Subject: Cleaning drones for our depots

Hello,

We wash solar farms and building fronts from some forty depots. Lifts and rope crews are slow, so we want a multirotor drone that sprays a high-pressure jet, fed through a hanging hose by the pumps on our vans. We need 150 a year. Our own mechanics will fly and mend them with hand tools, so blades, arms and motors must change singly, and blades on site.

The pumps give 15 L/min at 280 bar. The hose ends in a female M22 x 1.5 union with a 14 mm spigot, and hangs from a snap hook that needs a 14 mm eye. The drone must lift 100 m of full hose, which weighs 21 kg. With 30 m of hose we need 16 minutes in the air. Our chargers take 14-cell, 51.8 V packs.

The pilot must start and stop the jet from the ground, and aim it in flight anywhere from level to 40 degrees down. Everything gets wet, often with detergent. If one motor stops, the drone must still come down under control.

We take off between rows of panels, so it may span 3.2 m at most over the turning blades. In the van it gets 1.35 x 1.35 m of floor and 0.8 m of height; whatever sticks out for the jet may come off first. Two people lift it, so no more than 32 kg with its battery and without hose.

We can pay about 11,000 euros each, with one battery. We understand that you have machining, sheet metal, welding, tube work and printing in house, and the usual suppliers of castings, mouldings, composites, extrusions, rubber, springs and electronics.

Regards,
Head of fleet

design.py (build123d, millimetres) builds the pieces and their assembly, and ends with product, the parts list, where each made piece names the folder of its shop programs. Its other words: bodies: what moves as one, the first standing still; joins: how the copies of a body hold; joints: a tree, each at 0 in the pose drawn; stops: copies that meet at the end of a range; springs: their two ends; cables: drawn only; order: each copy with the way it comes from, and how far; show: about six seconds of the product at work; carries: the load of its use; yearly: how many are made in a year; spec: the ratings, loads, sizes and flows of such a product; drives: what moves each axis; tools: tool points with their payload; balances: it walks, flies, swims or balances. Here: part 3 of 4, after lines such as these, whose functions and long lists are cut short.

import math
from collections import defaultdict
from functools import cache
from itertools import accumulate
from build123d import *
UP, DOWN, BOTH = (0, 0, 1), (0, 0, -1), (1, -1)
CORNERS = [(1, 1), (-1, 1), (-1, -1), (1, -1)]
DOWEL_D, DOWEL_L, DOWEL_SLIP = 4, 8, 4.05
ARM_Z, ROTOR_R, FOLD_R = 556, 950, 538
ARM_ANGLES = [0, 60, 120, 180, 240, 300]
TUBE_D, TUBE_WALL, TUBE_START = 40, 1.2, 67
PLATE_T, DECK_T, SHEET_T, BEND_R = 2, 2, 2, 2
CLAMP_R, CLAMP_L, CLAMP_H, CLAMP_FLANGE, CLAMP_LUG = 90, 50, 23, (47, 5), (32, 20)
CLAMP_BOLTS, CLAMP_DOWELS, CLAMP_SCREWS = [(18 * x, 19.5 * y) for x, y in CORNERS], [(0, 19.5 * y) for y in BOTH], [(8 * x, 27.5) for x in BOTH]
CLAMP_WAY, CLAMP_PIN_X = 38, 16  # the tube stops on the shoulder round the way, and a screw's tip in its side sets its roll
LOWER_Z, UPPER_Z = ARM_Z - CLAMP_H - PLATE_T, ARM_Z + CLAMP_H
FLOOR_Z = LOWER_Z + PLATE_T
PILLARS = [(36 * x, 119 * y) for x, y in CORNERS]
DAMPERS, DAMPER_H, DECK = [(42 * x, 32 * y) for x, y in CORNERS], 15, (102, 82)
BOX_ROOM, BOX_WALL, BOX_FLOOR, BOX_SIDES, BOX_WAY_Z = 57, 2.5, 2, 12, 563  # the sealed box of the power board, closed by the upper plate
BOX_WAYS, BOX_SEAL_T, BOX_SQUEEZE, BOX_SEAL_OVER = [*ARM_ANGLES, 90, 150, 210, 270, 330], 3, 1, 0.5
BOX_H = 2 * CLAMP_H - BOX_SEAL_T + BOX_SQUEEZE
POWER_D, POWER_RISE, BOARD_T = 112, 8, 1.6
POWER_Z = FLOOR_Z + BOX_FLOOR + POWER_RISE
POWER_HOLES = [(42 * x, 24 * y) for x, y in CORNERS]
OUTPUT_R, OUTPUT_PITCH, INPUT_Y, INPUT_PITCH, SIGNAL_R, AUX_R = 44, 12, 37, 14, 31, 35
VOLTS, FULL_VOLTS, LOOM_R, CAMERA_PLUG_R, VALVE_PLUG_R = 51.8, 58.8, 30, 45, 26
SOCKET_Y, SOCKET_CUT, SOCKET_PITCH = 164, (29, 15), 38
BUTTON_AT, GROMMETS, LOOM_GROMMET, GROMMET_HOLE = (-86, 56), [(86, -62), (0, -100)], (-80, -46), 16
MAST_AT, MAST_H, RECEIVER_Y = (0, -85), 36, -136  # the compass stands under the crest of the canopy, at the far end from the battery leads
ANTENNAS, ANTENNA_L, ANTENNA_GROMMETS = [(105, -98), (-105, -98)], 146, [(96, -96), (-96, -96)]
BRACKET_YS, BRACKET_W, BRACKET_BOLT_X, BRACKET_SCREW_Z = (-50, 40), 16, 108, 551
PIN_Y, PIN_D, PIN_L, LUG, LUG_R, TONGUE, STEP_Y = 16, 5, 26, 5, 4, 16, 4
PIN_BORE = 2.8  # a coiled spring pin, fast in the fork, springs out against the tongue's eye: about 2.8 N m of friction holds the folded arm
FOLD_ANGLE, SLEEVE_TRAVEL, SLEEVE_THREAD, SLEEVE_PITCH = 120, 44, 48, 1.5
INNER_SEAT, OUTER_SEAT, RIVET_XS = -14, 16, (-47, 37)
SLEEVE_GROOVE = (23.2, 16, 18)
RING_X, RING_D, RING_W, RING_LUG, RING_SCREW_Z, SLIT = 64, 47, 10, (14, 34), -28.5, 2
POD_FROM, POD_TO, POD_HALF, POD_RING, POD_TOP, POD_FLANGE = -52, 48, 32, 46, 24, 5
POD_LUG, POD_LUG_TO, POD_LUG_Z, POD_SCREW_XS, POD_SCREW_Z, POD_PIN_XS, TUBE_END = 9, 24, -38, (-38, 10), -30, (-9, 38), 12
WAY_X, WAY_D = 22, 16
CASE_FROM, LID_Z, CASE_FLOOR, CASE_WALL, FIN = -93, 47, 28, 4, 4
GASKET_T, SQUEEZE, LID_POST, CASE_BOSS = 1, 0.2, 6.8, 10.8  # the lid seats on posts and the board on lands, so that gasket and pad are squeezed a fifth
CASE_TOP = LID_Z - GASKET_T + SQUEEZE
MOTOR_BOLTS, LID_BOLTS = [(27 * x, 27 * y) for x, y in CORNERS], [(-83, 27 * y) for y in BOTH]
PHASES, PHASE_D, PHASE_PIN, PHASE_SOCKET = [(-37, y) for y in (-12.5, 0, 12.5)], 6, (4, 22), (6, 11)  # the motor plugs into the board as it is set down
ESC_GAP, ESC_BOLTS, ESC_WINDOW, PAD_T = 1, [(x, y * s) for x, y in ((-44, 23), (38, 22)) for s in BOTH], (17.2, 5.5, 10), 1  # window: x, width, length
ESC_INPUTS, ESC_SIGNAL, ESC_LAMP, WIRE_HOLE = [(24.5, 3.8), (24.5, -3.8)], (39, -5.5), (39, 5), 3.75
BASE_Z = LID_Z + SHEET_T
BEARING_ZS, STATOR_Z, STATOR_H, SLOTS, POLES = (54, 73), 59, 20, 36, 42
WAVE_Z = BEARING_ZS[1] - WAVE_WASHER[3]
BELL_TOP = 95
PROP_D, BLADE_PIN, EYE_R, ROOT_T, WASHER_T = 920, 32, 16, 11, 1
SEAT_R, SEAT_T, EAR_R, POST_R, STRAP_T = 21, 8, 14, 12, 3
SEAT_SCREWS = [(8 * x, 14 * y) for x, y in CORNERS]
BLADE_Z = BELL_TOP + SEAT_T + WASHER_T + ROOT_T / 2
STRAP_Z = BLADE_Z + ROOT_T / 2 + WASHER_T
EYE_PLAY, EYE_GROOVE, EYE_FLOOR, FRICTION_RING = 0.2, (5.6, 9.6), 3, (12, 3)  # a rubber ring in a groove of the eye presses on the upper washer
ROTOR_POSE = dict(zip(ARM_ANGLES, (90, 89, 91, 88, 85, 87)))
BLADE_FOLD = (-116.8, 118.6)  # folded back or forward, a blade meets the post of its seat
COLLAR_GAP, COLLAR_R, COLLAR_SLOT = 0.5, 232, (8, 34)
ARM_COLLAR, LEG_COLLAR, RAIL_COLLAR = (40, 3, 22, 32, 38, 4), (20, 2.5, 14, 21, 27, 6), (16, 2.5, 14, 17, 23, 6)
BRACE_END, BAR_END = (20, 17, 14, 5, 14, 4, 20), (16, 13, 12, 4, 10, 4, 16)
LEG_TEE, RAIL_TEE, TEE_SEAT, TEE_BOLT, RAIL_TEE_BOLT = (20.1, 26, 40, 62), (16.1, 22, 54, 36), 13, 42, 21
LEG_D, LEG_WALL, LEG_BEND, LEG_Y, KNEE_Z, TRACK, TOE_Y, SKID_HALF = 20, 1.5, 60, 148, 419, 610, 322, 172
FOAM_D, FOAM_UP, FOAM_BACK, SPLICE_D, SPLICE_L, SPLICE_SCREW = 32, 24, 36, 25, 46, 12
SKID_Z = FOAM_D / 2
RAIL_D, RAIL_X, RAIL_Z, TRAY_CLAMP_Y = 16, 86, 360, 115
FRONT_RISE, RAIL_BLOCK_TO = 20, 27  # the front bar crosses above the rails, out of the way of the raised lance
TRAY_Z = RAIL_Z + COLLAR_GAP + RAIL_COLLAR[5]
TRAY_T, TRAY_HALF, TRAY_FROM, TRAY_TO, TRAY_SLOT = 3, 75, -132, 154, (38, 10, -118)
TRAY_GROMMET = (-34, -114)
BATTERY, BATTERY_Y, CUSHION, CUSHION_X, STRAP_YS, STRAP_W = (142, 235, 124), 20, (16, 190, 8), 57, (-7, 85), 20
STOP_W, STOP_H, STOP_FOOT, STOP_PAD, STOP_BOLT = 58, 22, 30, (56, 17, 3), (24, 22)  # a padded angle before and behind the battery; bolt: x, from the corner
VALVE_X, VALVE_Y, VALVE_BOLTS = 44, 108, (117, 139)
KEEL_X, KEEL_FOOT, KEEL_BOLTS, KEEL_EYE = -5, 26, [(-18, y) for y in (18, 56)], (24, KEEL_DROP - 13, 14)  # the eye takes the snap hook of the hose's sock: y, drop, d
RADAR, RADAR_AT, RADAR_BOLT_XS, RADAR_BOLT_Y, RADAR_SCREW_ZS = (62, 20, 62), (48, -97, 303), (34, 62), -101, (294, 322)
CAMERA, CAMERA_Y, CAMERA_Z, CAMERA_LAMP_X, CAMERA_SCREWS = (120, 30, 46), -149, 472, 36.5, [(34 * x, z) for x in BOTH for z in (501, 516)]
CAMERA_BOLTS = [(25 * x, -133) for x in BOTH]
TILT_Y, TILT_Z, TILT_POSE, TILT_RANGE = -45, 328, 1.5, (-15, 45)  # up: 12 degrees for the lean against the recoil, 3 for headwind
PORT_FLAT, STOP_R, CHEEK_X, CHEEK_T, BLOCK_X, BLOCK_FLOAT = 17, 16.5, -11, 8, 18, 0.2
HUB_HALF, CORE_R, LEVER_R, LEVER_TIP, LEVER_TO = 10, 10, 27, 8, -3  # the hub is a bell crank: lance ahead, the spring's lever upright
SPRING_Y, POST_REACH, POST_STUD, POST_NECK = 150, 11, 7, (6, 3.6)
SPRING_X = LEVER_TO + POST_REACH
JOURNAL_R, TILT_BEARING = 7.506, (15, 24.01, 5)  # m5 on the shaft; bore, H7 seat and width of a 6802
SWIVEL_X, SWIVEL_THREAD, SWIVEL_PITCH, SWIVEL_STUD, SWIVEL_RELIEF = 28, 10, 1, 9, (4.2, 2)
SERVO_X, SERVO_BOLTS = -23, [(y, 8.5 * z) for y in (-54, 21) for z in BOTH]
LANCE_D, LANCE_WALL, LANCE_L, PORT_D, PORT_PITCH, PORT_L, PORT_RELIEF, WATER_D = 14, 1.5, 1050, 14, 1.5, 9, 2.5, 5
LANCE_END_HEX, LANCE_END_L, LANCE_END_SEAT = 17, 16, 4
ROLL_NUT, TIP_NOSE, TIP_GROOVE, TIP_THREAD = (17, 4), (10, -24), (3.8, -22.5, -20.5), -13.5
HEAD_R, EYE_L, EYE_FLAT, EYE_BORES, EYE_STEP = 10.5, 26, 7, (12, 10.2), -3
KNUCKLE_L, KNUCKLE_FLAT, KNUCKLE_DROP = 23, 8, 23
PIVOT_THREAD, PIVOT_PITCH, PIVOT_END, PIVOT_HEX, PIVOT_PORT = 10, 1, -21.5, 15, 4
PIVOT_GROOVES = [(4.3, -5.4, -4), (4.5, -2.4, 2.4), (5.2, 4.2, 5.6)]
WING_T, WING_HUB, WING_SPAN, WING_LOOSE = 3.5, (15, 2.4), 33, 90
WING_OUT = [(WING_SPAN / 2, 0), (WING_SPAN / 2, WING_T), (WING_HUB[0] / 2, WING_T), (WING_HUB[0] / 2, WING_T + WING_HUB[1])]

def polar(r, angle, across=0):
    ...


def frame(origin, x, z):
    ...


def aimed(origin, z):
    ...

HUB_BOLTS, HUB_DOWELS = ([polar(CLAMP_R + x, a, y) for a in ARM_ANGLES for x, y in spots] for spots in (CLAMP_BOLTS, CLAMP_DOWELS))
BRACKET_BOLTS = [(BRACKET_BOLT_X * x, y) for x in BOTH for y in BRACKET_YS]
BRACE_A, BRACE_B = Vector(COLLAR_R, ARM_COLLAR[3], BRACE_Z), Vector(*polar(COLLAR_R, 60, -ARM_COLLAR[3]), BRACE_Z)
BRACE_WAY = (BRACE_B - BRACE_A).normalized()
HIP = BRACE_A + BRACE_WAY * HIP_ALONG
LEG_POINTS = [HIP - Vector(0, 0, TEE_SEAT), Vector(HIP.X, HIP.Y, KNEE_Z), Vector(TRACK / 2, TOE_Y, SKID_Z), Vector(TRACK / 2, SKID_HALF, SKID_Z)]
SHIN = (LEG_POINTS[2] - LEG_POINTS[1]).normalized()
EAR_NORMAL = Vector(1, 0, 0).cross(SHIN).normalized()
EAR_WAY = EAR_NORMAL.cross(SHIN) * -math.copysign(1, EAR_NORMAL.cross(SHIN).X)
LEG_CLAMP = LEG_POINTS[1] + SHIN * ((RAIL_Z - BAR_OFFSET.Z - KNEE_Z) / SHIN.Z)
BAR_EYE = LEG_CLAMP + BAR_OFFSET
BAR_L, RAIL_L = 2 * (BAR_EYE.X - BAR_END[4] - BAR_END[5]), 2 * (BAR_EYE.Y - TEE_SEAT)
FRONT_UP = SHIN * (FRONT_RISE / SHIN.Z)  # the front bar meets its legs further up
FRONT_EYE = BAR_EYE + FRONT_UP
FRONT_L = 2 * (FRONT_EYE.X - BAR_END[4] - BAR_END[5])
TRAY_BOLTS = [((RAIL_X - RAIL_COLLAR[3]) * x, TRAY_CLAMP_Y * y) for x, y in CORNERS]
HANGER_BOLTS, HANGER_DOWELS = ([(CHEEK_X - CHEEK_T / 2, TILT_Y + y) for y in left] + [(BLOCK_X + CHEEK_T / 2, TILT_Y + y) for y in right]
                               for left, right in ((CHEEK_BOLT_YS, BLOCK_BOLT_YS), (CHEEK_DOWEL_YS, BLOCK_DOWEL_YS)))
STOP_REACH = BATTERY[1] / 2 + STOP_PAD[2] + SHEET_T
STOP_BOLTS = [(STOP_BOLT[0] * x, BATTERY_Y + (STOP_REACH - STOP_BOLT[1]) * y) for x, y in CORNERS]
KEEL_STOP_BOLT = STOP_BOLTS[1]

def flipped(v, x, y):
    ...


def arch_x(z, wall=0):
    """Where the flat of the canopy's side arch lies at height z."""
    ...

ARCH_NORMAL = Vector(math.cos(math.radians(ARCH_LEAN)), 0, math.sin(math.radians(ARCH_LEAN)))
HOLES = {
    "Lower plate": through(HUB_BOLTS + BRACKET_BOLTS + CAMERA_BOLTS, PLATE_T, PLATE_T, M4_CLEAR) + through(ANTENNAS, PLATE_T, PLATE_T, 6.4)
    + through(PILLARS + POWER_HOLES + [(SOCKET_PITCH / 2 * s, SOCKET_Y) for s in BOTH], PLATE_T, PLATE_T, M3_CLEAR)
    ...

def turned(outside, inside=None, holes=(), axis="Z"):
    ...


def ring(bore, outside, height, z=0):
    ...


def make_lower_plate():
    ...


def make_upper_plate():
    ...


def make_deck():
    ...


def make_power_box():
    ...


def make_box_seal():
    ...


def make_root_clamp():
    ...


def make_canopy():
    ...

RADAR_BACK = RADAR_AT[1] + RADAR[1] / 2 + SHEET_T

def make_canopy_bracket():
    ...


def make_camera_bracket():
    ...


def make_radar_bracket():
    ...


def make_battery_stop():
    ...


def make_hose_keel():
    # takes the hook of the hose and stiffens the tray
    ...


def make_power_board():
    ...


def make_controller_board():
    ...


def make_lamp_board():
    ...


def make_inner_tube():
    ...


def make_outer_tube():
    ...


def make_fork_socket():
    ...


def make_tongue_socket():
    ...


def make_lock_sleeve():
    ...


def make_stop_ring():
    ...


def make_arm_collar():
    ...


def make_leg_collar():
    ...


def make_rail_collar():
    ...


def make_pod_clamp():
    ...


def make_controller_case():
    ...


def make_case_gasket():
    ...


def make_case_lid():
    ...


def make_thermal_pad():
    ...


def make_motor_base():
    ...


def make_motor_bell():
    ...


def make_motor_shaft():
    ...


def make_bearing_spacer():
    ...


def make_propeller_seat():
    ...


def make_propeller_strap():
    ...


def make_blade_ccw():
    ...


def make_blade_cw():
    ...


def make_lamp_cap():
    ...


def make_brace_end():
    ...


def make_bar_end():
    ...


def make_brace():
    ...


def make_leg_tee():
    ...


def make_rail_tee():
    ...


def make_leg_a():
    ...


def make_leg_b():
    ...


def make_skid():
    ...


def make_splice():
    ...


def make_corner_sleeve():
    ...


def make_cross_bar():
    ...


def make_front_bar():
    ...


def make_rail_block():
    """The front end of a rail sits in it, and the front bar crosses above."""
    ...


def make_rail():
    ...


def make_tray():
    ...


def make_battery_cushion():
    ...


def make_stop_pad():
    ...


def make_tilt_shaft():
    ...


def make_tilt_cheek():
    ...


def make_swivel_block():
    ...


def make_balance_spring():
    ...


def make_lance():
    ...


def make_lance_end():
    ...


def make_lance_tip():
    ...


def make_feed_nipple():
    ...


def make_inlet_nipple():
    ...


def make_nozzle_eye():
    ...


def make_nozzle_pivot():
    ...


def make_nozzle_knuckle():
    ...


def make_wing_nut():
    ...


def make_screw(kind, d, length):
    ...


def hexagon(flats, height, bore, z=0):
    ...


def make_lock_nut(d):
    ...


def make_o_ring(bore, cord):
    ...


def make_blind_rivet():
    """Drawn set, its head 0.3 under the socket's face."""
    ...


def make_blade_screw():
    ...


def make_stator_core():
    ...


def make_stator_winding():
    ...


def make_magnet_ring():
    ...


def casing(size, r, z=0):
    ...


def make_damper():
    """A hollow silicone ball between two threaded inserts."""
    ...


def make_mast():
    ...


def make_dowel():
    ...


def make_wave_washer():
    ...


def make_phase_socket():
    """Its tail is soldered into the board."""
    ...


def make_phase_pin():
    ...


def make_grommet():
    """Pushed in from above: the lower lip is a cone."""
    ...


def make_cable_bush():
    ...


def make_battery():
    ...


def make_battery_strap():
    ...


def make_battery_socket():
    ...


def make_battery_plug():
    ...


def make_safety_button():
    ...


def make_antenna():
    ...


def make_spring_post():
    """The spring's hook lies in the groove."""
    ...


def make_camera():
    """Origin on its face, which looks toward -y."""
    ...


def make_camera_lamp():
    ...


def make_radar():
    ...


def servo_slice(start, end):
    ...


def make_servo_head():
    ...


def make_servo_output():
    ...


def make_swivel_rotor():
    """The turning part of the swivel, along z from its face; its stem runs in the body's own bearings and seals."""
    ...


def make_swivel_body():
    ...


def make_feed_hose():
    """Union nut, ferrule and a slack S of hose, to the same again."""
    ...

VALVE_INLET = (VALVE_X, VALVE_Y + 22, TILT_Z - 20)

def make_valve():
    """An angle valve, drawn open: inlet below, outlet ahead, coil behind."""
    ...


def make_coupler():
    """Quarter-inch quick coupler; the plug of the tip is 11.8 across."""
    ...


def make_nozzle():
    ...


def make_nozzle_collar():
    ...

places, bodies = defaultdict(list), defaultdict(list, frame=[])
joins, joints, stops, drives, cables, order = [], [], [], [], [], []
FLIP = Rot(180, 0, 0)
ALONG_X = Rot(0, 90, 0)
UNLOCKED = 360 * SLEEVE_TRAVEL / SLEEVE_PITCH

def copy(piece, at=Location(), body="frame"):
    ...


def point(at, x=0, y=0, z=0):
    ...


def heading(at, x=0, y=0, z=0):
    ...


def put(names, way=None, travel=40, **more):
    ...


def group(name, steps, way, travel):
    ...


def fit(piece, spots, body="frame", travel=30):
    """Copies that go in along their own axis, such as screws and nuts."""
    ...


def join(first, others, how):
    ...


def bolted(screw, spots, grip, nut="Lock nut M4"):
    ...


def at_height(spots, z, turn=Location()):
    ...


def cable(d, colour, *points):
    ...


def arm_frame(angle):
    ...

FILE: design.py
def build_lower_hub():
    plate = copy("Lower plate", Pos(0, 0, LOWER_Z))
    steps = [put(plate)]
    for k, (x, y) in enumerate(BRACKET_BOLTS, 1):
        at, seat = Pos(x, y, FLOOR_Z) * Rot(0, 0, 0 if x > 0 else 180), HOLES["Canopy bracket"][0]
        angle, nut = copy("Canopy bracket", at), fit("Clinch nut", [at * aimed(seat["at"], seat["along"]) * Pos(0, 0, SHEET_T)], travel=10)
        join(angle, nut["put"], "press")
        steps += group(f"canopy bracket {k}", [put(angle), nut], UP, 40)
    steps += bolted("Button screw M4x12", at_height(BRACKET_BOLTS, LOWER_Z, FLIP), PLATE_T + SHEET_T)
    box = copy("Power box", Pos(0, 0, FLOOR_Z))
    steps += [put(box, UP), fit("Board standoff", at_height(POWER_HOLES, FLOOR_Z + BOX_FLOOR), travel=50), fit("Button screw M3x8", at_height(POWER_HOLES, LOWER_Z, FLIP))]
    steps += [fit("Power board", [Pos(0, 0, POWER_Z)], travel=45), fit("Button screw M3x5", at_height(POWER_HOLES, POWER_Z + BOARD_T))]
    steps += [fit("Pillar", at_height(PILLARS, FLOOR_Z)), fit("Button screw M3x8", at_height(PILLARS, LOWER_Z, FLIP))]
    steps += [fit("Battery socket", [Pos(0, SOCKET_Y, FLOOR_Z)]), fit("Button screw M3x6", at_height([(SOCKET_PITCH / 2 * s, SOCKET_Y) for s in BOTH], LOWER_Z, FLIP))]
    steps += [fit("Safety button", at_height([BUTTON_AT], LOWER_Z, FLIP)), fit("Button nut", at_height([BUTTON_AT], FLOOR_Z))]
    steps += [fit("Antenna", at_height(ANTENNAS, LOWER_Z, FLIP)), fit("Antenna nut", at_height(ANTENNAS, FLOOR_Z)), fit("Grommet", at_height(GROMMETS, LOWER_Z))]
    join(plate, steps[-1]["put"], "snap")
    face = Pos(0, CAMERA_Y, CAMERA_Z)
    camera = [copy("Camera", face), copy("Camera lens", face * Pos(0, -1, 2) * Rot(90, 0, 0))] + [copy("Camera lamp", face * Pos(CAMERA_LAMP_X * s, 1, 2) * Rot(90, 0, 0)) for s in BOTH]
    steps += [put(copy("Camera bracket"), DOWN), *bolted("Button screw M4x12", at_height(CAMERA_BOLTS, LOWER_Z - SHEET_T, FLIP), PLATE_T + SHEET_T), put(camera, DOWN, 60)]
    steps += [fit("Button screw M3x8", [aimed((x, CAMERA_Y - SHEET_T, z), (0, -1, 0)) for x, z in CAMERA_SCREWS])]
    for n, angle in ARMS:
        at = arm_frame(angle) * Pos(CLAMP_R, 0, 0)
        clamp = copy("Root clamp", at)
        dowels = [fit("Dowel", [at * turn * spot for spot in at_height(CLAMP_DOWELS, CLAMP_H + PLATE_T - DOWEL_L)], travel=12) for turn in (Location(), FLIP)]
        join(clamp, dowels[0]["put"] + dowels[1]["put"], "press")
        steps += group(f"root clamp {n}", [put(clamp), *dowels], UP, 60)
    bushes = [fit("Cable bush", [aimed((*polar(BOX_ROOM, a), BOX_WAY_Z), (*polar(-1, a), 0))], travel=12) for a in BOX_WAYS]
    join(box, [step["put"][0] for step in bushes], "press")
    return steps + [fit("Button screw M4x8", at_height(HUB_BOLTS, LOWER_Z, FLIP), travel=10), *bushes]


def build_arm(n, angle):
    """Two tubes and their fold, pushed into the root clamp as far as its shoulder, pinned and pinched while the clamp's upper jaw is free."""
    root, outer, lock = arm_frame(angle), f"arm {n}", f"sleeve {n}"
    fold = root * Pos(FOLD_R, 0, 0)
    out, back = heading(root, x=1), heading(root, x=-1)
    inner_tube, fork = copy("Inner tube", root * Pos(TUBE_START, 0, 0)), copy("Fork socket", fold)
    outer_tube, tongue = copy("Outer tube", fold * Pos(OUTER_SEAT, 0, 0), outer), copy("Tongue socket", fold, outer)
    pin = copy("Hinge pin", fold * Pos(0, PIN_Y, -PIN_L / 2))
    sleeve, seal = copy("Lock sleeve", fold, lock), copy("Sleeve O-ring", fold * Pos(sum(SLEEVE_GROOVE[1:]) / 2, 0, 0) * ALONG_X, lock)
    stop = copy("Stop ring", fold * Pos(RING_X, 0, 0), outer)
    rivets = lambda x, body: [fit("Blind rivet", [fold * aimed((x, 22 * s, 0), (0, s, 0))], body, 12) for s in BOTH]
    steps = [put(fork), put(inner_tube, back, 50), *rivets(RIVET_XS[0], "frame")]
    steps += group(f"outer arm {n}", [put(tongue), put(outer_tube, out, 55), *rivets(RIVET_XS[1], outer)], out, 20) + [put(pin, UP, 40)]
    steps += group(f"lock {n}", [put(sleeve), put(seal, out, 10)], out, 460) + [put(stop, out, 370)]
    steps += [fit("Cap screw M3x14", [fold * aimed((RING_X + RING_W / 2, RING_LUG[0] / 2, RING_SCREW_Z), (0, 1, 0))], outer)]
    for a, b, how in ((fork, inner_tube, "glue"), (tongue, outer_tube, "glue"), (fork, pin, "press"), (stop, outer_tube, "clamp"), (f"Root clamp-{n}", inner_tube, "clamp")):
        join(a, b, how)
    joints.append({"name": f"lock {n}", "type": "screw", "on": "frame", "moves": lock, "at": point(fold), "axis": out, "pitch": SLEEVE_PITCH, "range": [0, UNLOCKED], "comes_out": True, "holds_by": [seal, tongue]})
    joints.append({"name": f"fold {n}", "type": "hinge", "on": "frame", "moves": outer, "at": point(fold, y=PIN_Y), "axis": UP, "range": [0, FOLD_ANGLE], "holds_by": [pin, tongue],
                   "after": {f"lock {n}": UNLOCKED, f"blade {n}a": 90, f"blade {n}b": -90}})
    stops.append({"joint": f"fold {n}", "at": FOLD_ANGLE, "between": [tongue, fork]})
    steps = group(f"arm {n}", steps, out, 80) + [fit("Button screw M3x6", [root * aimed((CLAMP_R + CLAMP_PIN_X, -CLAMP_FLANGE[0] / 2, 0), (0, -1, 0))], travel=10)]
    return steps + [fit("Cap screw M4x20", [root * Pos(CLAMP_R + x, y, CLAMP_LUG[1] / 2) for x, y in CLAMP_SCREWS])]


def build_upper_hub():
    """Goes on once the leads of the arms and of the tray are plugged into the power board, and closes its box."""
    top, seal = UPPER_Z + PLATE_T, copy("Box seal", Pos(0, 0, FLOOR_Z + BOX_H))
    plate, deck, grommet = copy("Upper plate", Pos(0, 0, UPPER_Z)), copy("Deck", Pos(0, 0, top + DAMPER_H)), fit("Grommet", at_height([LOOM_GROMMET, *ANTENNA_GROMMETS], UPPER_Z))
    mast = copy("Mast", Pos(*MAST_AT, top))
    steps = [put(plate), fit("Damper", at_height(DAMPERS, top)), fit("Button screw M3x6", at_height(DAMPERS, UPPER_Z, FLIP)), put(mast, UP), fit("Button screw M4x8", at_height([MAST_AT], UPPER_Z, FLIP)), grommet]
    steps = [put(seal, UP), *group("upper plate", steps, UP, 40), fit("Button screw M4x8", at_height(HUB_BOLTS, top)), fit("Button screw M3x8", at_height(PILLARS, top))]
    steps += [put(deck, UP), fit("Button screw M3x6", at_height(DAMPERS, top + DAMPER_H + DECK_T))]
    modules = [copy("Flight controller", Pos(0, 0, top + DAMPER_H + DECK_T)), copy("Satellite module", Pos(*MAST_AT, top + MAST_H)), copy("Receiver", Pos(0, RECEIVER_Y, top))]
    for seat, stuck in zip((deck, mast, plate, "Power box-1"), (*modules, seal)):
        join(seat, stuck, "glue")
    join(plate, grommet["put"], "snap")
    return steps + [put(modules, UP)]


def build_braces():
    steps = []
    for k, angle in enumerate(ARM_ANGLES):
        halves = [copy("Arm collar", arm_frame(angle) * Pos(COLLAR_R, 0, 0) * turn) for turn in (Location(), FLIP)]
        join(f"Inner tube-{k + 1}", halves, "clamp")
        steps += [put(halves[0], UP), put(halves[1], DOWN)]
    ear = COLLAR_GAP + ARM_COLLAR[5]
    for k, (x, y) in enumerate(CORNERS):
        a, b, way, hip = (flipped(v, x, y) for v in (BRACE_A, BRACE_B, BRACE_WAY, HIP))
        brace = copy("Brace", frame(a + way * (BRACE_END[4] + BRACE_END[5]), way, UP))
        ends = [copy("Brace end", frame(a, way, UP)), copy("Brace end", frame(b, -way, UP))]
        joint = tee_frame(x, y)
        join(brace, ends, "glue")
        inner = [put(brace), put(copy("Leg tee", joint), way, 70), put(ends[0], -way), put(ends[1], way), *bolted("Button screw M4x35", [joint * Pos(0, 0, LEG_TEE[1] / 2)], LEG_TEE[1])]
        steps += group(f"brace {k + 1}", inner, DOWN, 40) + bolted("Button screw M4x20", [Pos(p.X, p.Y, ARM_Z + ear) for p in (a, b)], 2 * ear + BRACE_END[3])
    free = flipped(Vector(*polar(COLLAR_R, 60, ARM_COLLAR[3])), 1, 1)
    return steps + bolted("Button screw M4x16", [Pos(free.X * x, free.Y * y, ARM_Z + ear) for x, y in CORNERS], 2 * ear)


def tee_frame(x, y):
    """The tee of a leg: its branch points down, its z away from the hub."""
    outward = flipped(BRACE_WAY.cross(Vector(UP)), x, y)
    return frame(flipped(HIP, x, y), Vector(DOWN).cross(outward), outward)


legs = {}


def build_skid_loop(x):
    steps = [put(copy("Skid", frame((TRACK / 2 * x, SKID_HALF * x, SKID_Z), (0, -x, 0), UP)))]
    for y in BOTH:
        legs[x, y] = copy("Leg A" if x == y else "Leg B", Rot(0, 0, 0 if y > 0 else 180))
        inward = Vector(0, -y, 0)
        foam = copy("Corner sleeve", frame(flipped(LEG_POINTS[2], x, y), inward, inward.cross(-flipped(SHIN, x, y))))
        join(legs[x, y], foam, "glue")
        steps += [put(copy("Splice", frame((TRACK / 2 * x, SKID_HALF * y, SKID_Z), (x, 0, 0), (0, 1, 0))), -inward)]
        steps += group(f"leg {len(legs)}", [put(legs[x, y]), put(foam, along=legs[x, y])], -inward, 40)
        steps += bolted("Button screw M3x30", [aimed(((TRACK + SPLICE_D) / 2 * x, SKID_HALF * y + SPLICE_SCREW * s, SKID_Z), (x, 0, 0)) for s in BOTH], SPLICE_D, "Lock nut M3")
    steps = group(f"skid loop {'right' if x > 0 else 'left'}", steps, DOWN, 60)
    for y in BOTH:
        steps += bolted("Button screw M4x35", [tee_frame(x, y) * Pos(0, TEE_BOLT, LEG_TEE[1] / 2)], LEG_TEE[1])
    return steps


TILT = Pos(0, TILT_Y, TILT_Z)
LANCE = TILT * Rot(TILT_POSE, 0, 0)
LANCE_FROM = PORT_FLAT + LANCE_END_SEAT
LANCE_TO = LANCE_FROM + LANCE_L + LANCE_END_SEAT
HOOKS = [(LANCE * Pos(SPRING_X, 0, LEVER_R)).position, Vector(SPRING_X, SPRING_Y, TRAY_Z - POST_REACH)]
SPRING_WAY, SPRING_L = (HOOKS[1] - HOOKS[0]).normalized(), round((HOOKS[1] - HOOKS[0]).length - 10.1, 1)
SPRING_FROM = HOOKS[0] + SPRING_WAY * 5.05
HEAD = LANCE * Pos(0, -LANCE_TO - PORT_RELIEF - ROLL_NUT[1] - EYE_L, 0)
NOZZLE = HEAD * aimed((0, -KNUCKLE_L, -KNUCKLE_DROP), (0, -1, 0))


def sealed(piece, at, body="frame"):
    """A fitting with an O-ring in the relief of its stud, screwed home along its axis."""
    fitting = copy(piece, at, body)
    return group(fitting.lower(), [put(fitting), put(copy("Port O-ring", at * Pos(0, 0, -PORT_RELIEF / 2), body), heading(at, z=-1), 15)], heading(at, z=1), 30)

def build_tilt_unit():
    right, left = (1, 0, 0), (-1, 0, 0)
    bearer, cheek, shaft = copy("Swivel block", TILT), copy("Tilt cheek", TILT), copy("Tilt shaft", LANCE, "lance")
    bearings = [[copy("Tilt bearing outer", TILT * Pos(x, 0, 0) * ALONG_X), copy("Tilt bearing inner", TILT * Pos(x, 0, 0) * ALONG_X, "lance")] for x in (BLOCK_X, CHEEK_X - TILT_BEARING[2])]
    pin = copy("Stop pin", LANCE * Pos(-16, 0, STOP_R) * ALONG_X, "lance")
    servo = [copy(name, TILT) for name in ("Servo head", "Servo body", "Servo back")] + [copy("Servo output", LANCE, "lance")]
    steps = [put(shaft), put(pin, left, 12), fit("Spring post", [LANCE * Pos(LEVER_TO, 0, LEVER_R) * ALONG_X], "lance"), put(bearings[0], right, 25), put(bearings[1], left, 15)]
    for seat, way, spots in ((bearer, right, HANGER_DOWELS[2:]), (cheek, left, HANGER_DOWELS[:2])):
        dowels = fit("Dowel", at_height(spots, TRAY_Z + TRAY_T - DOWEL_L), travel=12)
        join(seat, dowels["put"], "press")
        steps += group(seat.lower(), [put(seat), dowels], way, 25)
    spots = lambda x: [TILT * aimed((x, y, z), left) for y, z in SERVO_BOLTS]
    steps += [fit("Servo spacer", spots(CHEEK_X - CHEEK_T)), put(servo, left, 20), fit("Cap screw M4x20", spots(SERVO_X - 9))]
    face = LANCE * Pos(SWIVEL_X, 0, 0) * ALONG_X
    steps += [fit("Swivel O-ring", [face * Pos(0, 0, SWIVEL_RELIEF[1] / 2)], "lance", 15), put([copy("Swivel rotor", face, "lance"), copy("Swivel body", TILT)], right, 20), put(copy("Feed hose"), (0, 1, 0), 20)]
    valve = [put(copy("Solenoid valve")), *sealed("Feed nipple", Pos(VALVE_X, VALVE_Y, TILT_Z) * Rot(90, 0, 0)), *sealed("Inlet nipple", Pos(VALVE_INLET) * FLIP)]
    join(shaft, [pin, bearings[0][1], bearings[1][1]], "press")
    joints.append({"name": "lance", "type": "hinge", "on": "frame", "moves": "lance", "at": point(TILT), "axis": right, "range": [a - TILT_POSE for a in TILT_RANGE]})
    # it holds a quarter of its stall torque for good; past the spring it is left 1.5 N m while it sprays, 2.6 when it does so fully up, and 2.9 dry at 45 degrees down
    drives.append({"joint": "lance", "by": [servo[0], servo[3]], "rated": 3.7, "peak": 14.7, "speed": 60, "brake": False})
    return group("tilt unit", steps + group("valve", valve, (0, 1, 0), 20), DOWN, 60)


def build_tray():
    rails = [copy("Rail", frame((RAIL_X * x, -RAIL_L / 2, RAIL_Z), (0, 1, 0), UP)) for x in BOTH]
    bars = []
    for y in BOTH:
        name, crossing, eye, length = ("Front bar", "Rail block", FRONT_EYE, FRONT_L) if y < 0 else ("Cross bar", "Rail tee", BAR_EYE, BAR_L)
        bolts = [(0, FRONT_RISE)] if y < 0 else [(RAIL_TEE_BOLT * s, 0) for s in BOTH]
        bar = copy(name, Pos(-length / 2, eye.Y * y, eye.Z))
        inner = [put(bar)]
        for x, rail in zip(BOTH, rails):
            at = Pos(RAIL_X * x, eye.Y * y, RAIL_Z) * Rot(0, 0, 180 if y > 0 else 0)
            tee_copy, end = copy(crossing, at), copy("Bar end", frame(flipped(eye, x, y), (-x, 0, 0), flipped(EAR_NORMAL, x, y)))
            inner += [put(tee_copy, (x, 0, 0), 110), put(end, (x, 0, 0))]
            inner += bolted("Button screw M3x30", [at * aimed((a, -RAIL_TEE[1] / 2, b), (0, -1, 0)) for a, b in bolts], RAIL_TEE[1], "Lock nut M3")
            join(bar, end, "glue")
            join(rail, tee_copy, "glue")
        bars.append((y, inner))
    steps = bars[0][1] + [put(rails, (0, -1, 0))] + group("front bar", bars[1][1], (0, -1, 0), 40)
    for turn, way in ((Location(), UP), (FLIP, DOWN)):
        halves = [copy("Rail collar", Pos(RAIL_X * x, TRAY_CLAMP_Y * y, RAIL_Z) * Rot(0, 0, 90 * x) * turn) for x, y in CORNERS]
        joins.extend([rails[x < 0], half, "clamp"] for (x, _), half in zip(CORNERS, halves))
        steps.append(put(halves, way))
    ear, top = TRAY_Z - RAIL_Z, TRAY_Z + TRAY_T
    tray, cushions = copy("Tray", Pos(0, 0, TRAY_Z)), [copy("Battery cushion", Pos(CUSHION_X * s, BATTERY_Y, top)) for s in BOTH]
    join(tray, cushions, "glue")
    steps += [put(tray, UP), fit("Button screw M4x16", at_height(TRAY_BOLTS, top))]
    steps += [fit("Button screw M4x14", [Pos((RAIL_X + RAIL_COLLAR[3]) * x, TRAY_CLAMP_Y * y, RAIL_Z - ear) * FLIP for x, y in CORNERS])]
    steps += [fit("Cable bush", at_height([TRAY_GROMMET], top))]
    join(tray, steps[-1]["put"], "press")
    steps += [fit("Spring post", [Pos(SPRING_X, SPRING_Y, TRAY_Z) * FLIP]), fit("Thin nut M8", [Pos(SPRING_X, SPRING_Y, top)])]
    steps += [fit("Battery stop", [Pos(0, BATTERY_Y, top) * Rot(0, 0, turn) for turn in (0, 180)]), put(copy("Hose keel"), DOWN), *bolted("Button screw M4x12", at_height(KEEL_BOLTS, top), TRAY_T + SHEET_T)]
    steps += bolted("Button screw M4x12", at_height([at for at in STOP_BOLTS if at != KEEL_STOP_BOLT], top + SHEET_T), TRAY_T + SHEET_T)
    steps += bolted("Button screw M4x14", at_height([KEEL_STOP_BOLT], top + SHEET_T), TRAY_T + 2 * SHEET_T)
    steps += build_tilt_unit() + [fit("Button screw M4x12", at_height(HANGER_BOLTS + [(VALVE_X, y) for y in VALVE_BOLTS], top))]
    steps += [put(copy("Balance spring", aimed(SPRING_FROM, SPRING_WAY)), DOWN)]
    steps += [put(copy("Radar bracket"), DOWN), *bolted("Button screw M4x12", [Pos(x, RADAR_BOLT_Y, top) for x in RADAR_BOLT_XS], TRAY_T + SHEET_T)]
    steps += [put(copy("Radar", Pos(RADAR_AT)), (0, -1, 0)), fit("Button screw M3x8", [aimed((RADAR_AT[0], RADAR_BACK, z), (0, 1, 0)) for z in RADAR_SCREW_ZS], travel=10), put(cushions, UP)]
    for k, s in enumerate(BOTH, 1):
        pad = copy("Stop pad", frame((0, BATTERY_Y + (STOP_REACH - SHEET_T) * s, top + STOP_H - STOP_PAD[1] / 2), (1, 0, 0), (0, -s, 0)))
        join(f"Battery stop-{k}", pad, "glue")
        steps.append(put(pad, (0, -s, 0), 10))
    before, after, ear = [], [], COLLAR_GAP + LEG_COLLAR[5]
    for x, y in CORNERS:
        at, normal, inward = (flipped(v, x, y) for v in (LEG_CLAMP if y > 0 else LEG_CLAMP + FRONT_UP, EAR_NORMAL, EAR_WAY))
        halves = [copy("Leg collar", frame(at, normal.cross(inward), normal * s)) for s in BOTH]
        join(legs[x, y], halves, "clamp")
        before += [put(half, normal * s, 20) for half, s in zip(halves, BOTH)] + [fit("Button screw M4x14", [aimed(at - inward * LEG_COLLAR[3] + normal * ear, normal)])]
        after += [fit("Button screw M4x18", [aimed(at + inward * LEG_COLLAR[3] - normal * (ear + BAR_END[3]), -normal)])]
    return before + group("tray", steps, DOWN, 300) + after


def build_lance():
    ahead, astern, above, below = heading(LANCE, y=-1), heading(LANCE, y=1), heading(LANCE, z=1), heading(LANCE, z=-1)
    root, front = LANCE * Pos(0, -PORT_FLAT, 0) * Rot(90, 0, 0), LANCE * Pos(0, -LANCE_TO, 0) * Rot(-90, 0, 0)
    pipe, ends = copy("Lance", LANCE * frame((0, -LANCE_FROM, 0), (0, -1, 0), UP), "lance"), [copy("Lance end", root, "lance"), copy("Lance tip", front, "lance")]
    join(pipe, ends, "weld")
    steps = [put(pipe), put(ends[0], astern), put(ends[1], ahead), put(copy("Port O-ring", root * Pos(0, 0, -PORT_RELIEF / 2), "lance"), astern, 15)]
    steps += [put(copy("Roll nut", front * Pos(0, 0, -PORT_RELIEF - ROLL_NUT[1]), "lance"), ahead, 25), put(copy("Tip O-ring", front * Pos(0, 0, sum(TIP_GROOVE[1:]) / 2), "lance"), ahead, 10)]
    eye, pivot = copy("Nozzle eye", HEAD, "lance"), copy("Nozzle pivot", HEAD, "nozzle")
    nut = copy("Wing nut", HEAD * Pos(0, 0, -EYE_FLAT - WING_OUT[-1][1]), "wing nut")
    rings = [put(copy(name, HEAD * Pos(0, 0, (a + b) / 2), "nozzle"), below, 35) for name, (_, a, b) in zip(("Upper pivot O-ring", "Lower pivot O-ring"), PIVOT_GROOVES[::-2])]
    steps = group("lance", steps, ahead, 30) + [put(eye, ahead), *group("nozzle pivot", [put(pivot), *rings], above, 35), put(nut, below, 20)]
    steps += [put(copy("Nozzle knuckle", HEAD * Pos(0, 0, -KNUCKLE_DROP) * FLIP, "nozzle"), below, 15)]  # on the pivot in high-strength thread sealant, at any angle
    steps += sealed("Quick coupler", NOZZLE, "nozzle")
    join("Quick coupler-1", "Nozzle-1", "press")
    joints.append({"name": "nozzle", "type": "hinge", "on": "lance", "moves": "nozzle", "at": point(HEAD), "axis": above, "holds_by": [nut, eye], "after": {"wing nut": WING_LOOSE}})
    joints.append({"name": "wing nut", "type": "screw", "on": "nozzle", "moves": "wing nut", "at": point(HEAD), "axis": below, "pitch": PIVOT_PITCH, "range": [0, WING_LOOSE]})
    return steps + [put([copy("Nozzle", NOZZLE, "nozzle"), copy("Nozzle collar", NOZZLE, "nozzle")], ahead)]


def build_pod(n, angle):
    pod, arm, rotor = arm_frame(angle) * Pos(ROTOR_R, 0, 0), f"arm {n}", f"rotor {n}"
    spin, out = pod * Rot(0, 0, ROTOR_POSE[angle]), heading(pod, x=1)
    on = lambda spots, z, turn=Location(): [pod * spot for spot in at_height(spots, z, turn)]
    base, stator = copy("Motor base", pod, arm), [copy("Stator core", pod, arm), copy("Stator winding", pod, arm)]
    bearings = [[copy("Motor bearing outer", pod * Pos(0, 0, z), arm), copy("Motor bearing inner", pod * Pos(0, 0, z), rotor)] for z in BEARING_ZS]
    bell, magnets, shaft = (copy(name, spin, rotor) for name in ("Motor bell", "Magnet ring", "Motor shaft"))
    sleeves, bush = fit("Lead grommet", on(PHASES, BASE_Z + 5.5, FLIP), arm, 15), copy("Cable bush", pod * Pos(WAY_X, 0, CASE_FLOOR - PAD_T + SQUEEZE), arm)
    pins, sockets = [copy("Phase pin", at, arm) for at in on(PHASES, STATOR_Z - 4)], fit("Phase socket", on(PHASES, CASE_FLOOR + BOARD_T), arm, 10)
    motor = [put(base), fit("Wave washer", [pod * Pos(0, 0, WAVE_Z)], arm), put(bearings[1], UP), put(copy("Bearing spacer", pod, rotor), DOWN), put(bearings[0], DOWN), sleeves]
    motor += group(f"stator {n}", [put(stator), put(pins, DOWN, 10)], UP, 50)
    motor += group(f"bell {n}", [put(bell), put(shaft, UP, 50), put(magnets, DOWN)], UP, 50)
    motor += [fit("Shaft washer", [pod * Pos(0, 0, BEARING_ZS[0]) * FLIP], rotor)]
    motor += [fit("Button screw M5x10", [pod * Pos(0, 0, BEARING_ZS[0] - 1.2) * FLIP], rotor)]  # in strong threadlocker; it carries thrust, and none of the motor's torque
    clamp, case, esc = copy("Pod clamp", pod, arm), copy("Controller case", pod, arm), copy("Controller board", pod * Pos(0, 0, CASE_FLOOR), arm)
    steps = [put(case), put(bush, UP), fit("Thermal pad", [pod * Pos(0, 0, CASE_FLOOR - PAD_T + SQUEEZE)], arm), *group(f"controller {n}", [put(esc), sockets], UP, 30)]
    steps += [fit("Button screw M3x5", on(ESC_BOLTS, CASE_FLOOR + BOARD_T), arm), fit("Case gasket", [pod * Pos(0, 0, CASE_TOP)], arm), fit("Case lid", [pod * Pos(0, 0, LID_Z)], arm)]
    steps += [fit("Button screw M3x8", on(LID_BOLTS, BASE_Z), arm), *group(f"motor {n}", motor, UP, 20), put(clamp, DOWN), fit("Cap screw M4x35", on(MOTOR_BOLTS, POD_TOP - POD_FLANGE, FLIP), arm, 40)]
    steps = group(f"pod {n}", steps, out, 80) + [fit("Cap screw M4x16", [pod * aimed((x, POD_LUG, POD_SCREW_Z), (0, 1, 0)) for x in POD_SCREW_XS], arm)]
    lamp = pod * frame((POD_TO, 0, 0), UP if angle > 180 else DOWN, (1, 0, 0))  # the tails of the two front lamps point up
    cap, leds = copy("Lamp cap", lamp, arm), copy("Lamp board", lamp * Pos(0, 0, 1 - BOARD_T), arm)
    steps += group(f"lamp {n}", [put(cap), put(leds, heading(pod, x=-1))], out, 30)
    steps += [fit("Button screw M3x6", [pod * aimed((x, POD_RING / 2 * s, 0), (0, s, 0)) for x in POD_PIN_XS], arm) for s in BOTH]
    for first, others, how in ((base, stator[0], "glue"), (base, bearings[0][0], "press"), (shaft, bell, "press"), (bell, magnets, "glue"), (cap, leds, "glue"),
                               (base, sleeves["put"], "press"), (case, bush, "press"), (clamp, f"Outer tube-{n}", "clamp"), (stator[1], pins, "solder"), (esc, sockets["put"], "solder")):
        join(first, others, how)
    joins.extend([*pair, "press"] for pair in zip(sockets["put"], pins))
    joints.append({"name": rotor, "type": "hinge", "on": arm, "moves": rotor, "at": point(pod, z=STATOR_Z), "axis": UP})
    drives.append({"joint": rotor, "by": [stator[0], magnets], "rated": 4, "peak": 9, "speed": 4200 * 6, "brake": False})
    return steps


def build_propeller(n, angle):
    spin, rotor = arm_frame(angle) * Pos(ROTOR_R, 0, 0) * Rot(0, 0, ROTOR_POSE[angle]), f"rotor {n}"
    pins = [spin * Rot(0, 0, turn) * Pos(BLADE_PIN, 0, 0) for turn in (0, 180)]
    seat = copy("Propeller seat", spin * Pos(0, 0, BELL_TOP), rotor)
    steps = [put(seat, UP), fit("Cap screw M4x12", [spin * Pos(x, y, BELL_TOP + SEAT_T - 4) for x, y in SEAT_SCREWS], rotor)]
    washers = [fit("Blade washer", [pin * Pos(0, 0, z) for pin in pins], rotor) for z in (BELL_TOP + SEAT_T, STRAP_Z - WASHER_T)]
    blades = [copy("Blade CCW" if n % 2 else "Blade CW", pin * Pos(0, 0, BLADE_Z), f"blade {n}{side}") for pin, side in zip(pins, "ab")]
    rings = [copy("Friction ring", pin * Pos(0, 0, BLADE_Z + (EYE_FLOOR + ROOT_T / 2) / 2), f"blade {n}{side}") for pin, side in zip(pins, "ab")]
    swing = sorted(a * (1 if n % 2 else -1) for a in BLADE_FOLD)
    for pin, side, name, rubber, washer in zip(pins, "ab", blades, rings, washers[1]["put"]):
        stops.extend({"joint": f"blade {n}{side}", "at": a, "between": [name, seat]} for a in swing)
        joints.append({"name": f"blade {n}{side}", "type": "hinge", "on": rotor, "moves": f"blade {n}{side}", "at": point(pin, z=BLADE_Z), "axis": UP, "range": swing, "holds_by": [rubber, washer]})
    return steps + [washers[0], put(blades, UP), put(rings, UP), washers[1], fit("Propeller strap", [spin * Pos(0, 0, STRAP_Z)], rotor), fit("Blade screw", [pin * Pos(0, 0, BELL_TOP + SEAT_T) for pin in pins], rotor)]


def build_battery_and_canopy():
    lift = STOP_H - CUSHION[2] + 2  # in from behind, over the rear stop
    steps = [put(copy("Battery", Pos(0, BATTERY_Y, TRAY_Z + TRAY_T + CUSHION[2])), path=[(0, 0, lift), (0, 330, 0)])]
    straps = [copy("Battery strap", Pos(0, y, TRAY_Z)) for y in STRAP_YS]
    for strap in straps:
        join(strap, ["Battery-1", "Tray-1"], "tie")
    join("Battery socket-1", "Battery plug-1", "press")
    steps += [put(straps, in_place="tied"), put(copy("Battery plug", Pos(0, SOCKET_Y, FLOOR_Z)), DOWN, 20), put(copy("Canopy"), UP, 120)]
    for s in BOTH:
        spots = [aimed((arch_x(BRACKET_SCREW_Z) * s, y, BRACKET_SCREW_Z), flipped(ARCH_NORMAL, s, 1)) for y in BRACKET_YS]
        steps += [fit("Canopy washer", spots, travel=12), fit("Button screw M3x8", [at * Pos(0, 0, WASHER_T) for at in spots], travel=12)]
    return steps


ARMS = list(enumerate(ARM_ANGLES, 1))
order += build_lower_hub() + [step for arm in ARMS for step in build_arm(*arm)] + build_braces()
order += build_skid_loop(1) + build_skid_loop(-1) + build_tray() + build_upper_hub() + build_lance()
order += [step for arm in ARMS for step in build_pod(*arm)] + build_battery_and_canopy() + [step for arm in ARMS for step in build_propeller(*arm)]

# 51.8 V, 58.8 when charged: battery, 22 Ah and 550 A at most, by two twisted 8 AWG leads and the anti-spark plug (the main disconnect) to the power board:
#   50 A in hover, 110 A with 100 m of full hose, and for seconds 300 A, to which the flight controller limits the six together.
#   Power board J1 to J6, two 12 AWG leads in each arm, to the controller boards: 8 to 18 A each in hover, 70 A for seconds.
#   Each controller board drives its stator through three 4 mm plugs, 42 A rated and 94 A for seconds; it senses the rotor by back-EMF (no encoder, no brake), and feeds its lamp board with 12 V.
# 12 V 8 A: converter on the power board, on only while ENABLE is high, for the servo (5 A) and the solenoid valve (0.9 A, switched on the board).
# 12 V 1 A, twice: one converter for the receiver and the radar (0.4 A), one for the camera with its lamps (0.7 A).
# 5 V 1 A, twice, joined by diodes: for the flight controller, which feeds the satellite module (0.7 A together), and for ENABLE.
# Signals: the flight controller's loom carries six throttle pulses, CAN, the servo's pulse and the valve's input to the power board, and ENABLE back.
#   One cable in each arm takes its throttle pulse, ENABLE and CAN on; CAN, at 125 kbit/s, brings telemetry back and is the second way of the throttle.
# The latching safety button breaks ENABLE, which shuts off all six controllers and the servo, and lets the valve close. From afar the radio's kill switch stops rotors and jet.
# The leads of an arm part at bullet plugs in its tubes and run in a braided sleeve over the fold; all leads are potted in silicone in the bushes of the pods
# and of the power box; plugs, sleeve and potting are not drawn
SLACK_FROM, SLACK_R, SLACK_PITCH, SLACK_TURNS = 140, 13, 130, 2  # the leads lie coiled in the inner tube: 47 mm spare, of which the fold takes 34
WORLD, AHEAD, ASTERN, OUT = Location(), (0, -1, 0), (0, 1, 0), (1, 0, 0)
POWER_TOP, ESC_TOP, MODULE_Z = POWER_Z + BOARD_T, CASE_FLOOR + BOARD_T, UPPER_Z + PLATE_T + 7
CONTROLLER_Z = UPPER_Z + PLATE_T + DAMPER_H + DECK_T + 8


def hub_cable(d, colour, *points):
    cable(d, colour, *[("frame", WORLD, *p) for p in points])


def slack_coil(root, start):
    angles = [start + 90 * k for k in range(4 * SLACK_TURNS + 1)]
    return [("frame", root, (SLACK_FROM + SLACK_PITCH * k / 4, *polar(SLACK_R, a)), (SLACK_PITCH, *polar(2 * math.pi * SLACK_R, a + 90))) for k, a in enumerate(angles)]


def box_way(angle, across, above, way=-1):
    """A point in a bush of the power box; way 1 leads out."""
    return (*polar(BOX_ROOM + 2, angle, across), BOX_WAY_Z + above), (*polar(way, angle), 0)


def twisted(start):
    return [((polar(3.4, start + 90 * k)[0], 140 - 17 * k, 568 - k + polar(3.4, start + 90 * k)[1]), (-polar(21, start + 90 * k)[1], -68, polar(21, start + 90 * k)[0])) for k in range(5)]


for n, angle in ARMS:
    root, arm = arm_frame(angle), f"arm {n}"
    pod = root * Pos(ROTOR_R, 0, 0)
    leads = [(4.5, colour, (OUTPUT_R, OUTPUT_PITCH / 2 * s), 3.5 * s, -2.5, [((*pad, 20), UP), ((*pad, CASE_FLOOR), UP)]) for colour, s, pad in zip(("red", "black"), BOTH, ESC_INPUTS)]
    leads += [(3.5, "grey", (SIGNAL_R, 0), 0, 5, [((ESC_WINDOW[0], -1.5, 20), UP), ((ESC_WINDOW[0], -1.5, ESC_TOP), UP), ((*ESC_SIGNAL, ESC_TOP + 5), (0.5, -0.1, -1))])]
    for d, colour, start, y, z, end in leads:
        cable(d, colour, ("frame", root, (*start, POWER_TOP - ARM_Z + (0 if y else 5)), UP), ("frame", WORLD, *box_way(angle, y, 0.8 * z, 1)),
              *slack_coil(root, math.degrees(math.atan2(z, y))), ("frame", root, (FOLD_R - 20, y, z), OUT), (arm, root, (FOLD_R + 22, y, z), OUT), (arm, root, (FOLD_R + 140, 2 * y, -9 + z), OUT),
              (arm, pod, (end[0][0][0] - 20, y, z - 2), OUT), *[(arm, pod, *p) for p in end])
    cable(1.6, "black", *[(arm, pod, *p) for p in (((*ESC_LAMP, ESC_TOP + 5), (-0.5, 0, 1)), ((ESC_WINDOW[0], 3, ESC_TOP), DOWN), ((ESC_WINDOW[0], 3, 20), DOWN), ((25, 0, 11), (1, 0, -0.6)), ((POD_TO - 6.6, 0, 0), OUT))])

for colour, s in zip(("red", "black"), BOTH):
    hub_cable(6.5, colour, ((6 * s, BATTERY_Y + BATTERY[1] / 2, 454), ASTERN), ((6 * s, SOCKET_Y, FLOOR_Z - 32), UP))
    hub_cable(6.5, colour, ((6 * s, SOCKET_Y, FLOOR_Z + 16), UP), *twisted(90 - 90 * s), box_way(90, -3.4 * s, 0), ((INPUT_PITCH / 2 * s, INPUT_Y, POWER_TOP), DOWN))
hub_cable(4.5, "grey", ((*polar(LOOM_R, 210), POWER_TOP + 5), UP), box_way(210, 0, 0, 1), ((*LOOM_GROMMET, UPPER_Z), UP), ((-52, -20, CONTROLLER_Z), (1, 0.5, 0)), ((-24, -14, CONTROLLER_Z), OUT))  # loom
hub_cable(3, "black", ((0, MAST_AT[1] + 24, MODULE_Z + MAST_H - 2), ASTERN), ((0, -28, CONTROLLER_Z + 8), (0, 1, -1)))  # satellite module
hub_cable(3, "black", ((16, RECEIVER_Y + 17, MODULE_Z), ASTERN), ((16, -36, CONTROLLER_Z), ASTERN))  # receiver
for (x, y), grommet in zip(ANTENNAS, ANTENNA_GROMMETS):
    s = math.copysign(1, x)
    hub_cable(1.8, "black", ((x, y, LOWER_Z + 10), UP), ((*grommet, UPPER_Z + PLATE_T), UP), ((82 * s, y - 4, 595), (-s, -0.3, 0)), ((29 * s, RECEIVER_Y, MODULE_Z), (-s, 0, 0)))
hub_cable(2.5, "black", ((*BUTTON_AT, LOWER_Z + 18), UP), box_way(150, 0, 0), ((*polar(AUX_R, 150), POWER_TOP + 5), DOWN))  # safety button
(side_x, side_y), (_, nose_y) = GROMMETS
for x, above, r, high, start in ((2.2, -2, CAMERA_PLUG_R, 5, [((4, CAMERA_Y + CAMERA[1], CAMERA_Z + 8), ASTERN)]),  # camera
                                 (-2.2, 3, AUX_R, 10, [((SERVO_X - 38, TILT_Y - 49, TILT_Z), AHEAD), ((-50, -113, TILT_Z + 7), (1, -0.3, 0.7)), ((*TRAY_GROMMET, TRAY_Z - 6), UP),
                                                       ((*TRAY_GROMMET, TRAY_Z + 8), UP), ((-5, -104, 434), UP)])):  # servo
    hub_cable(3, "black", *start, ((x, nose_y, LOWER_Z - 8), UP), ((x, nose_y, FLOOR_Z + 5), UP), box_way(270, x, above), ((0, -r, POWER_TOP + high), DOWN))
for x, above, r, start in ((2.2, -2, AUX_R, [((RADAR_AT[0] + RADAR[0] / 2, RADAR_AT[1], 280), (1, 0, 1)), ((110, -112, 339), (0.45, -0.3, 1)), ((146, -140, 419), UP), ((132, -118, 476), (-0.6, 0.7, 1))]),  # radar
                           (-2.2, 3, VALVE_PLUG_R, [((VALVE_X + 19, VALVE_Y + 60, TILT_Z), OUT), ((88, 130, 338), AHEAD), ((96, 30, 342), AHEAD), ((102, -20, 366), (0, -0.7, 1)), ((92, -58, 454), UP)])):  # solenoid valve
    hub_cable(3, "black", *start, ((side_x + x, side_y, LOWER_Z - 8), UP), ((side_x + x, side_y, FLOOR_Z + 5), UP), box_way(330, x, above), ((*polar(r, 330), POWER_TOP + 5), DOWN))


def copies(piece, shape):
    return [at * shape for at in places[piece]]


if __name__ == "__main__":
    assembly = Compound(children=[
        *copies("Lower plate", make_lower_plate()),  # Lower plate
        *copies("Upper plate", make_upper_plate()),  # Upper plate
        *copies("Deck", make_deck()),  # Deck
        *copies("Power box", make_power_box()),  # Power box
        *copies("Box seal", make_box_seal()),  # Box seal
        *copies("Root clamp", make_root_clamp()),  # Root clamp
        *copies("Canopy", make_canopy()),  # Canopy
        *copies("Canopy bracket", make_canopy_bracket()),  # Canopy bracket
        *copies("Camera bracket", make_camera_bracket()),  # Camera bracket
        *copies("Radar bracket", make_radar_bracket()),  # Radar bracket
        *copies("Power board", make_power_board()),  # Power board
        *copies("Controller board", make_controller_board()),  # Controller board
        *copies("Lamp board", make_lamp_board()),  # Lamp board
        *copies("Inner tube", make_inner_tube()),  # Inner tube
        *copies("Outer tube", make_outer_tube()),  # Outer tube
        *copies("Fork socket", make_fork_socket()),  # Fork socket
        *copies("Tongue socket", make_tongue_socket()),  # Tongue socket
        *copies("Lock sleeve", make_lock_sleeve()),  # Lock sleeve
        *copies("Stop ring", make_stop_ring()),  # Stop ring
        *copies("Arm collar", make_arm_collar()),  # Arm collar
        *copies("Leg collar", make_leg_collar()),  # Leg collar
        *copies("Rail collar", make_rail_collar()),  # Rail collar
        *copies("Pod clamp", make_pod_clamp()),  # Pod clamp
        *copies("Controller case", make_controller_case()),  # Controller case
        *copies("Case gasket", make_case_gasket()),  # Case gasket
        *copies("Case lid", make_case_lid()),  # Case lid
        *copies("Thermal pad", make_thermal_pad()),  # Thermal pad
        *copies("Motor base", make_motor_base()),  # Motor base
        *copies("Motor bell", make_motor_bell()),  # Motor bell
        *copies("Motor shaft", make_motor_shaft()),  # Motor shaft
        *copies("Bearing spacer", make_bearing_spacer()),  # Bearing spacer
        *copies("Propeller seat", make_propeller_seat()),  # Propeller seat
        *copies("Propeller strap", make_propeller_strap()),  # Propeller strap
        *copies("Blade CCW", make_blade_ccw()),  # Blade CCW
        *copies("Blade CW", make_blade_cw()),  # Blade CW
        *copies("Lamp cap", make_lamp_cap()),  # Lamp cap
        *copies("Brace", make_brace()),  # Brace
        *copies("Brace end", make_brace_end()),  # Brace end
        *copies("Leg tee", make_leg_tee()),  # Leg tee
        *copies("Leg A", make_leg_a()),  # Leg A
        *copies("Leg B", make_leg_b()),  # Leg B
        *copies("Skid", make_skid()),  # Skid
        *copies("Splice", make_splice()),  # Splice
        *copies("Cross bar", make_cross_bar()),  # Cross bar
        *copies("Front bar", make_front_bar()),  # Front bar
        *copies("Bar end", make_bar_end()),  # Bar end
        *copies("Rail", make_rail()),  # Rail
        *copies("Rail tee", make_rail_tee()),  # Rail tee
        *copies("Rail block", make_rail_block()),  # Rail block
        *copies("Tray", make_tray()),  # Tray
        *copies("Hose keel", make_hose_keel()),  # Hose keel
        *copies("Balance spring", make_balance_spring()),  # Balance spring
        *copies("Battery cushion", make_battery_cushion()),  # Battery cushion
        *copies("Battery stop", make_battery_stop()),  # Battery stop
        *copies("Stop pad", make_stop_pad()),  # Stop pad
        *copies("Tilt shaft", make_tilt_shaft()),  # Tilt shaft
        *copies("Tilt cheek", make_tilt_cheek()),  # Tilt cheek
        *copies("Swivel block", make_swivel_block()),  # Swivel block
        *copies("Feed nipple", make_feed_nipple()),  # Feed nipple
        *copies("Inlet nipple", make_inlet_nipple()),  # Inlet nipple
        *copies("Lance", make_lance()),  # Lance
        *copies("Lance end", make_lance_end()),  # Lance end
        *copies("Lance tip", make_lance_tip()),  # Lance tip
        *copies("Nozzle eye", make_nozzle_eye()),  # Nozzle eye
        *copies("Nozzle pivot", make_nozzle_pivot()),  # Nozzle pivot
        *copies("Nozzle knuckle", make_nozzle_knuckle()),  # Nozzle knuckle
        *copies("Wing nut", make_wing_nut()),  # Wing nut
        *copies("Stator core", make_stator_core()),  # Stator core
        *copies("Stator winding", make_stator_winding()),  # Stator winding
        *copies("Magnet ring", make_magnet_ring()),  # Magnet ring
        *copies("Motor bearing inner", ring(12, 17.1, 8)),  # Motor bearing inner
        *copies("Motor bearing outer", ring(17.7, 28, 8)),  # Motor bearing outer
        *copies("Tilt bearing inner", ring(15, 17.9, 5)),  # Tilt bearing inner
        *copies("Tilt bearing outer", ring(18.5, 24, 5)),  # Tilt bearing outer
        *copies("Shaft washer", ring(5.3, 15, 1.2)),  # Shaft washer
        *copies("Wave washer", make_wave_washer()),  # Wave washer
        *copies("Blade washer", ring(8.2, 2 * EAR_R, WASHER_T)),  # Blade washer
        *copies("Canopy washer", ring(3.2, 7, WASHER_T)),  # Canopy washer
        *copies("Blade screw", make_blade_screw()),  # Blade screw
        *copies("Hinge pin", turned([(2.1, 0), (PIN_D / 2, 0.8), (PIN_D / 2, PIN_L - 0.8), (2.1, PIN_L)], [(PIN_BORE / 2, 0), (PIN_BORE / 2, PIN_L)])),  # Hinge pin
        *copies("Dowel", make_dowel()),  # Dowel
        *copies("Sleeve O-ring", make_o_ring(44, 1.5)),  # Sleeve O-ring
        *copies("Swivel O-ring", make_o_ring(8, 1.5)),  # Swivel O-ring
        *copies("Port O-ring", make_o_ring(11.5, 1.5)),  # Port O-ring
        *copies("Tip O-ring", make_o_ring(7.5, 1.5)),  # Tip O-ring
        *copies("Upper pivot O-ring", make_o_ring(10, 1)),  # Upper pivot O-ring
        *copies("Lower pivot O-ring", make_o_ring(8.5, 1)),  # Lower pivot O-ring
        *copies("Friction ring", make_o_ring(*FRICTION_RING)),  # Friction ring
        *copies("Clinch nut", turned([(2.1, -0.9), (2.1, 0), (3.15, 0), (3.15, 1.5)], [(1.5, -0.9), (1.5, 1.5)])),  # Clinch nut
        *copies("Spring post", make_spring_post()),  # Spring post
        *copies("Blind rivet", make_blind_rivet()),  # Blind rivet
        *copies("Stop pin", turned([(1.7, 0), (2, 0.6), (2, 11.4), (1.7, 12)])),  # Stop pin
        *copies("Corner sleeve", make_corner_sleeve()),  # Corner sleeve
        *copies("Battery", make_battery()),  # Battery
        *copies("Battery strap", make_battery_strap()),  # Battery strap
        *copies("Battery socket", make_battery_socket()),  # Battery socket
        *copies("Battery plug", make_battery_plug()),  # Battery plug
        *copies("Flight controller", casing((48, 72, 16), 4)),  # Flight controller
        *copies("Satellite module", turned([(24, 0), (24, 10), (21, 14)])),  # Satellite module
        *copies("Mast", make_mast()),  # Mast
        *copies("Receiver", casing((58, 34, 13), 3)),  # Receiver
        *copies("Antenna", make_antenna()),  # Antenna
        *copies("Antenna nut", hexagon(8, 2, 6)),  # Antenna nut
        *copies("Safety button", make_safety_button()),  # Safety button
        *copies("Button nut", hexagon(14, 3, 12)),  # Button nut
        *copies("Grommet", make_grommet()),  # Grommet
        *copies("Cable bush", make_cable_bush()),  # Cable bush
        *copies("Lead grommet", ring(PHASE_PIN[0] - 0.2, PHASE_D + 0.3, 8)),  # Lead grommet
        *copies("Phase pin", make_phase_pin()),  # Phase pin
        *copies("Phase socket", make_phase_socket()),  # Phase socket
        *copies("Damper", make_damper()),  # Damper
        *copies("Board standoff", hexagon(5.5, POWER_RISE, 3)),  # Board standoff
        *copies("Pillar", ring(3, 6, 2 * CLAMP_H)),  # Pillar
        *copies("Camera", make_camera()),  # Camera
        *copies("Camera lamp", make_camera_lamp()),  # Camera lamp

        *copies("Camera lens", turned([(6, 0), (6, 1), (3, 1.8)])),  # Camera lens
        *copies("Radar", make_radar()),  # Radar
        *copies("Servo head", make_servo_head()),  # Servo head
        *copies("Servo body", servo_slice(12, 30)),  # Servo body
        *copies("Servo back", servo_slice(30, 48)),  # Servo back
        *copies("Servo output", make_servo_output()),  # Servo output
        *copies("Servo spacer", ring(4.3, 8, 10)),  # Servo spacer
        *copies("Solenoid valve", make_valve()),  # Solenoid valve
        *copies("Swivel rotor", make_swivel_rotor()),  # Swivel rotor
        *copies("Swivel body", make_swivel_body()),  # Swivel body
        *copies("Feed hose", make_feed_hose()),  # Feed hose
        *copies("Quick coupler", make_coupler()),  # Quick coupler
        *copies("Nozzle", make_nozzle()),  # Nozzle
        *copies("Nozzle collar", make_nozzle_collar()),  # Nozzle collar
        *copies("Lock nut M3", make_lock_nut(3)),  # Lock nut M3
        *copies("Lock nut M4", make_lock_nut(4)),  # Lock nut M4
        *copies("Thin nut M8", hexagon(13, 4, 8)),  # Thin nut M8
        *copies("Roll nut", hexagon(*ROLL_NUT, PORT_D)),  # Roll nut
        *copies("Button screw M3x5", make_screw("ISO7380", 3, 5)),  # Button screw M3x5
        *copies("Button screw M3x6", make_screw("ISO7380", 3, 6)),  # Button screw M3x6
        *copies("Button screw M3x8", make_screw("ISO7380", 3, 8)),  # Button screw M3x8
        *copies("Button screw M3x30", make_screw("ISO7380", 3, 30)),  # Button screw M3x30
        *copies("Button screw M4x8", make_screw("ISO7380", 4, 8)),  # Button screw M4x8
        *copies("Button screw M4x12", make_screw("ISO7380", 4, 12)),  # Button screw M4x12
        *copies("Button screw M4x14", make_screw("ISO7380", 4, 14)),  # Button screw M4x14
        *copies("Button screw M4x16", make_screw("ISO7380", 4, 16)),  # Button screw M4x16
        *copies("Button screw M4x18", make_screw("ISO7380", 4, 18)),  # Button screw M4x18
        *copies("Button screw M4x20", make_screw("ISO7380", 4, 20)),  # Button screw M4x20
        *copies("Button screw M4x35", make_screw("ISO7380", 4, 35)),  # Button screw M4x35
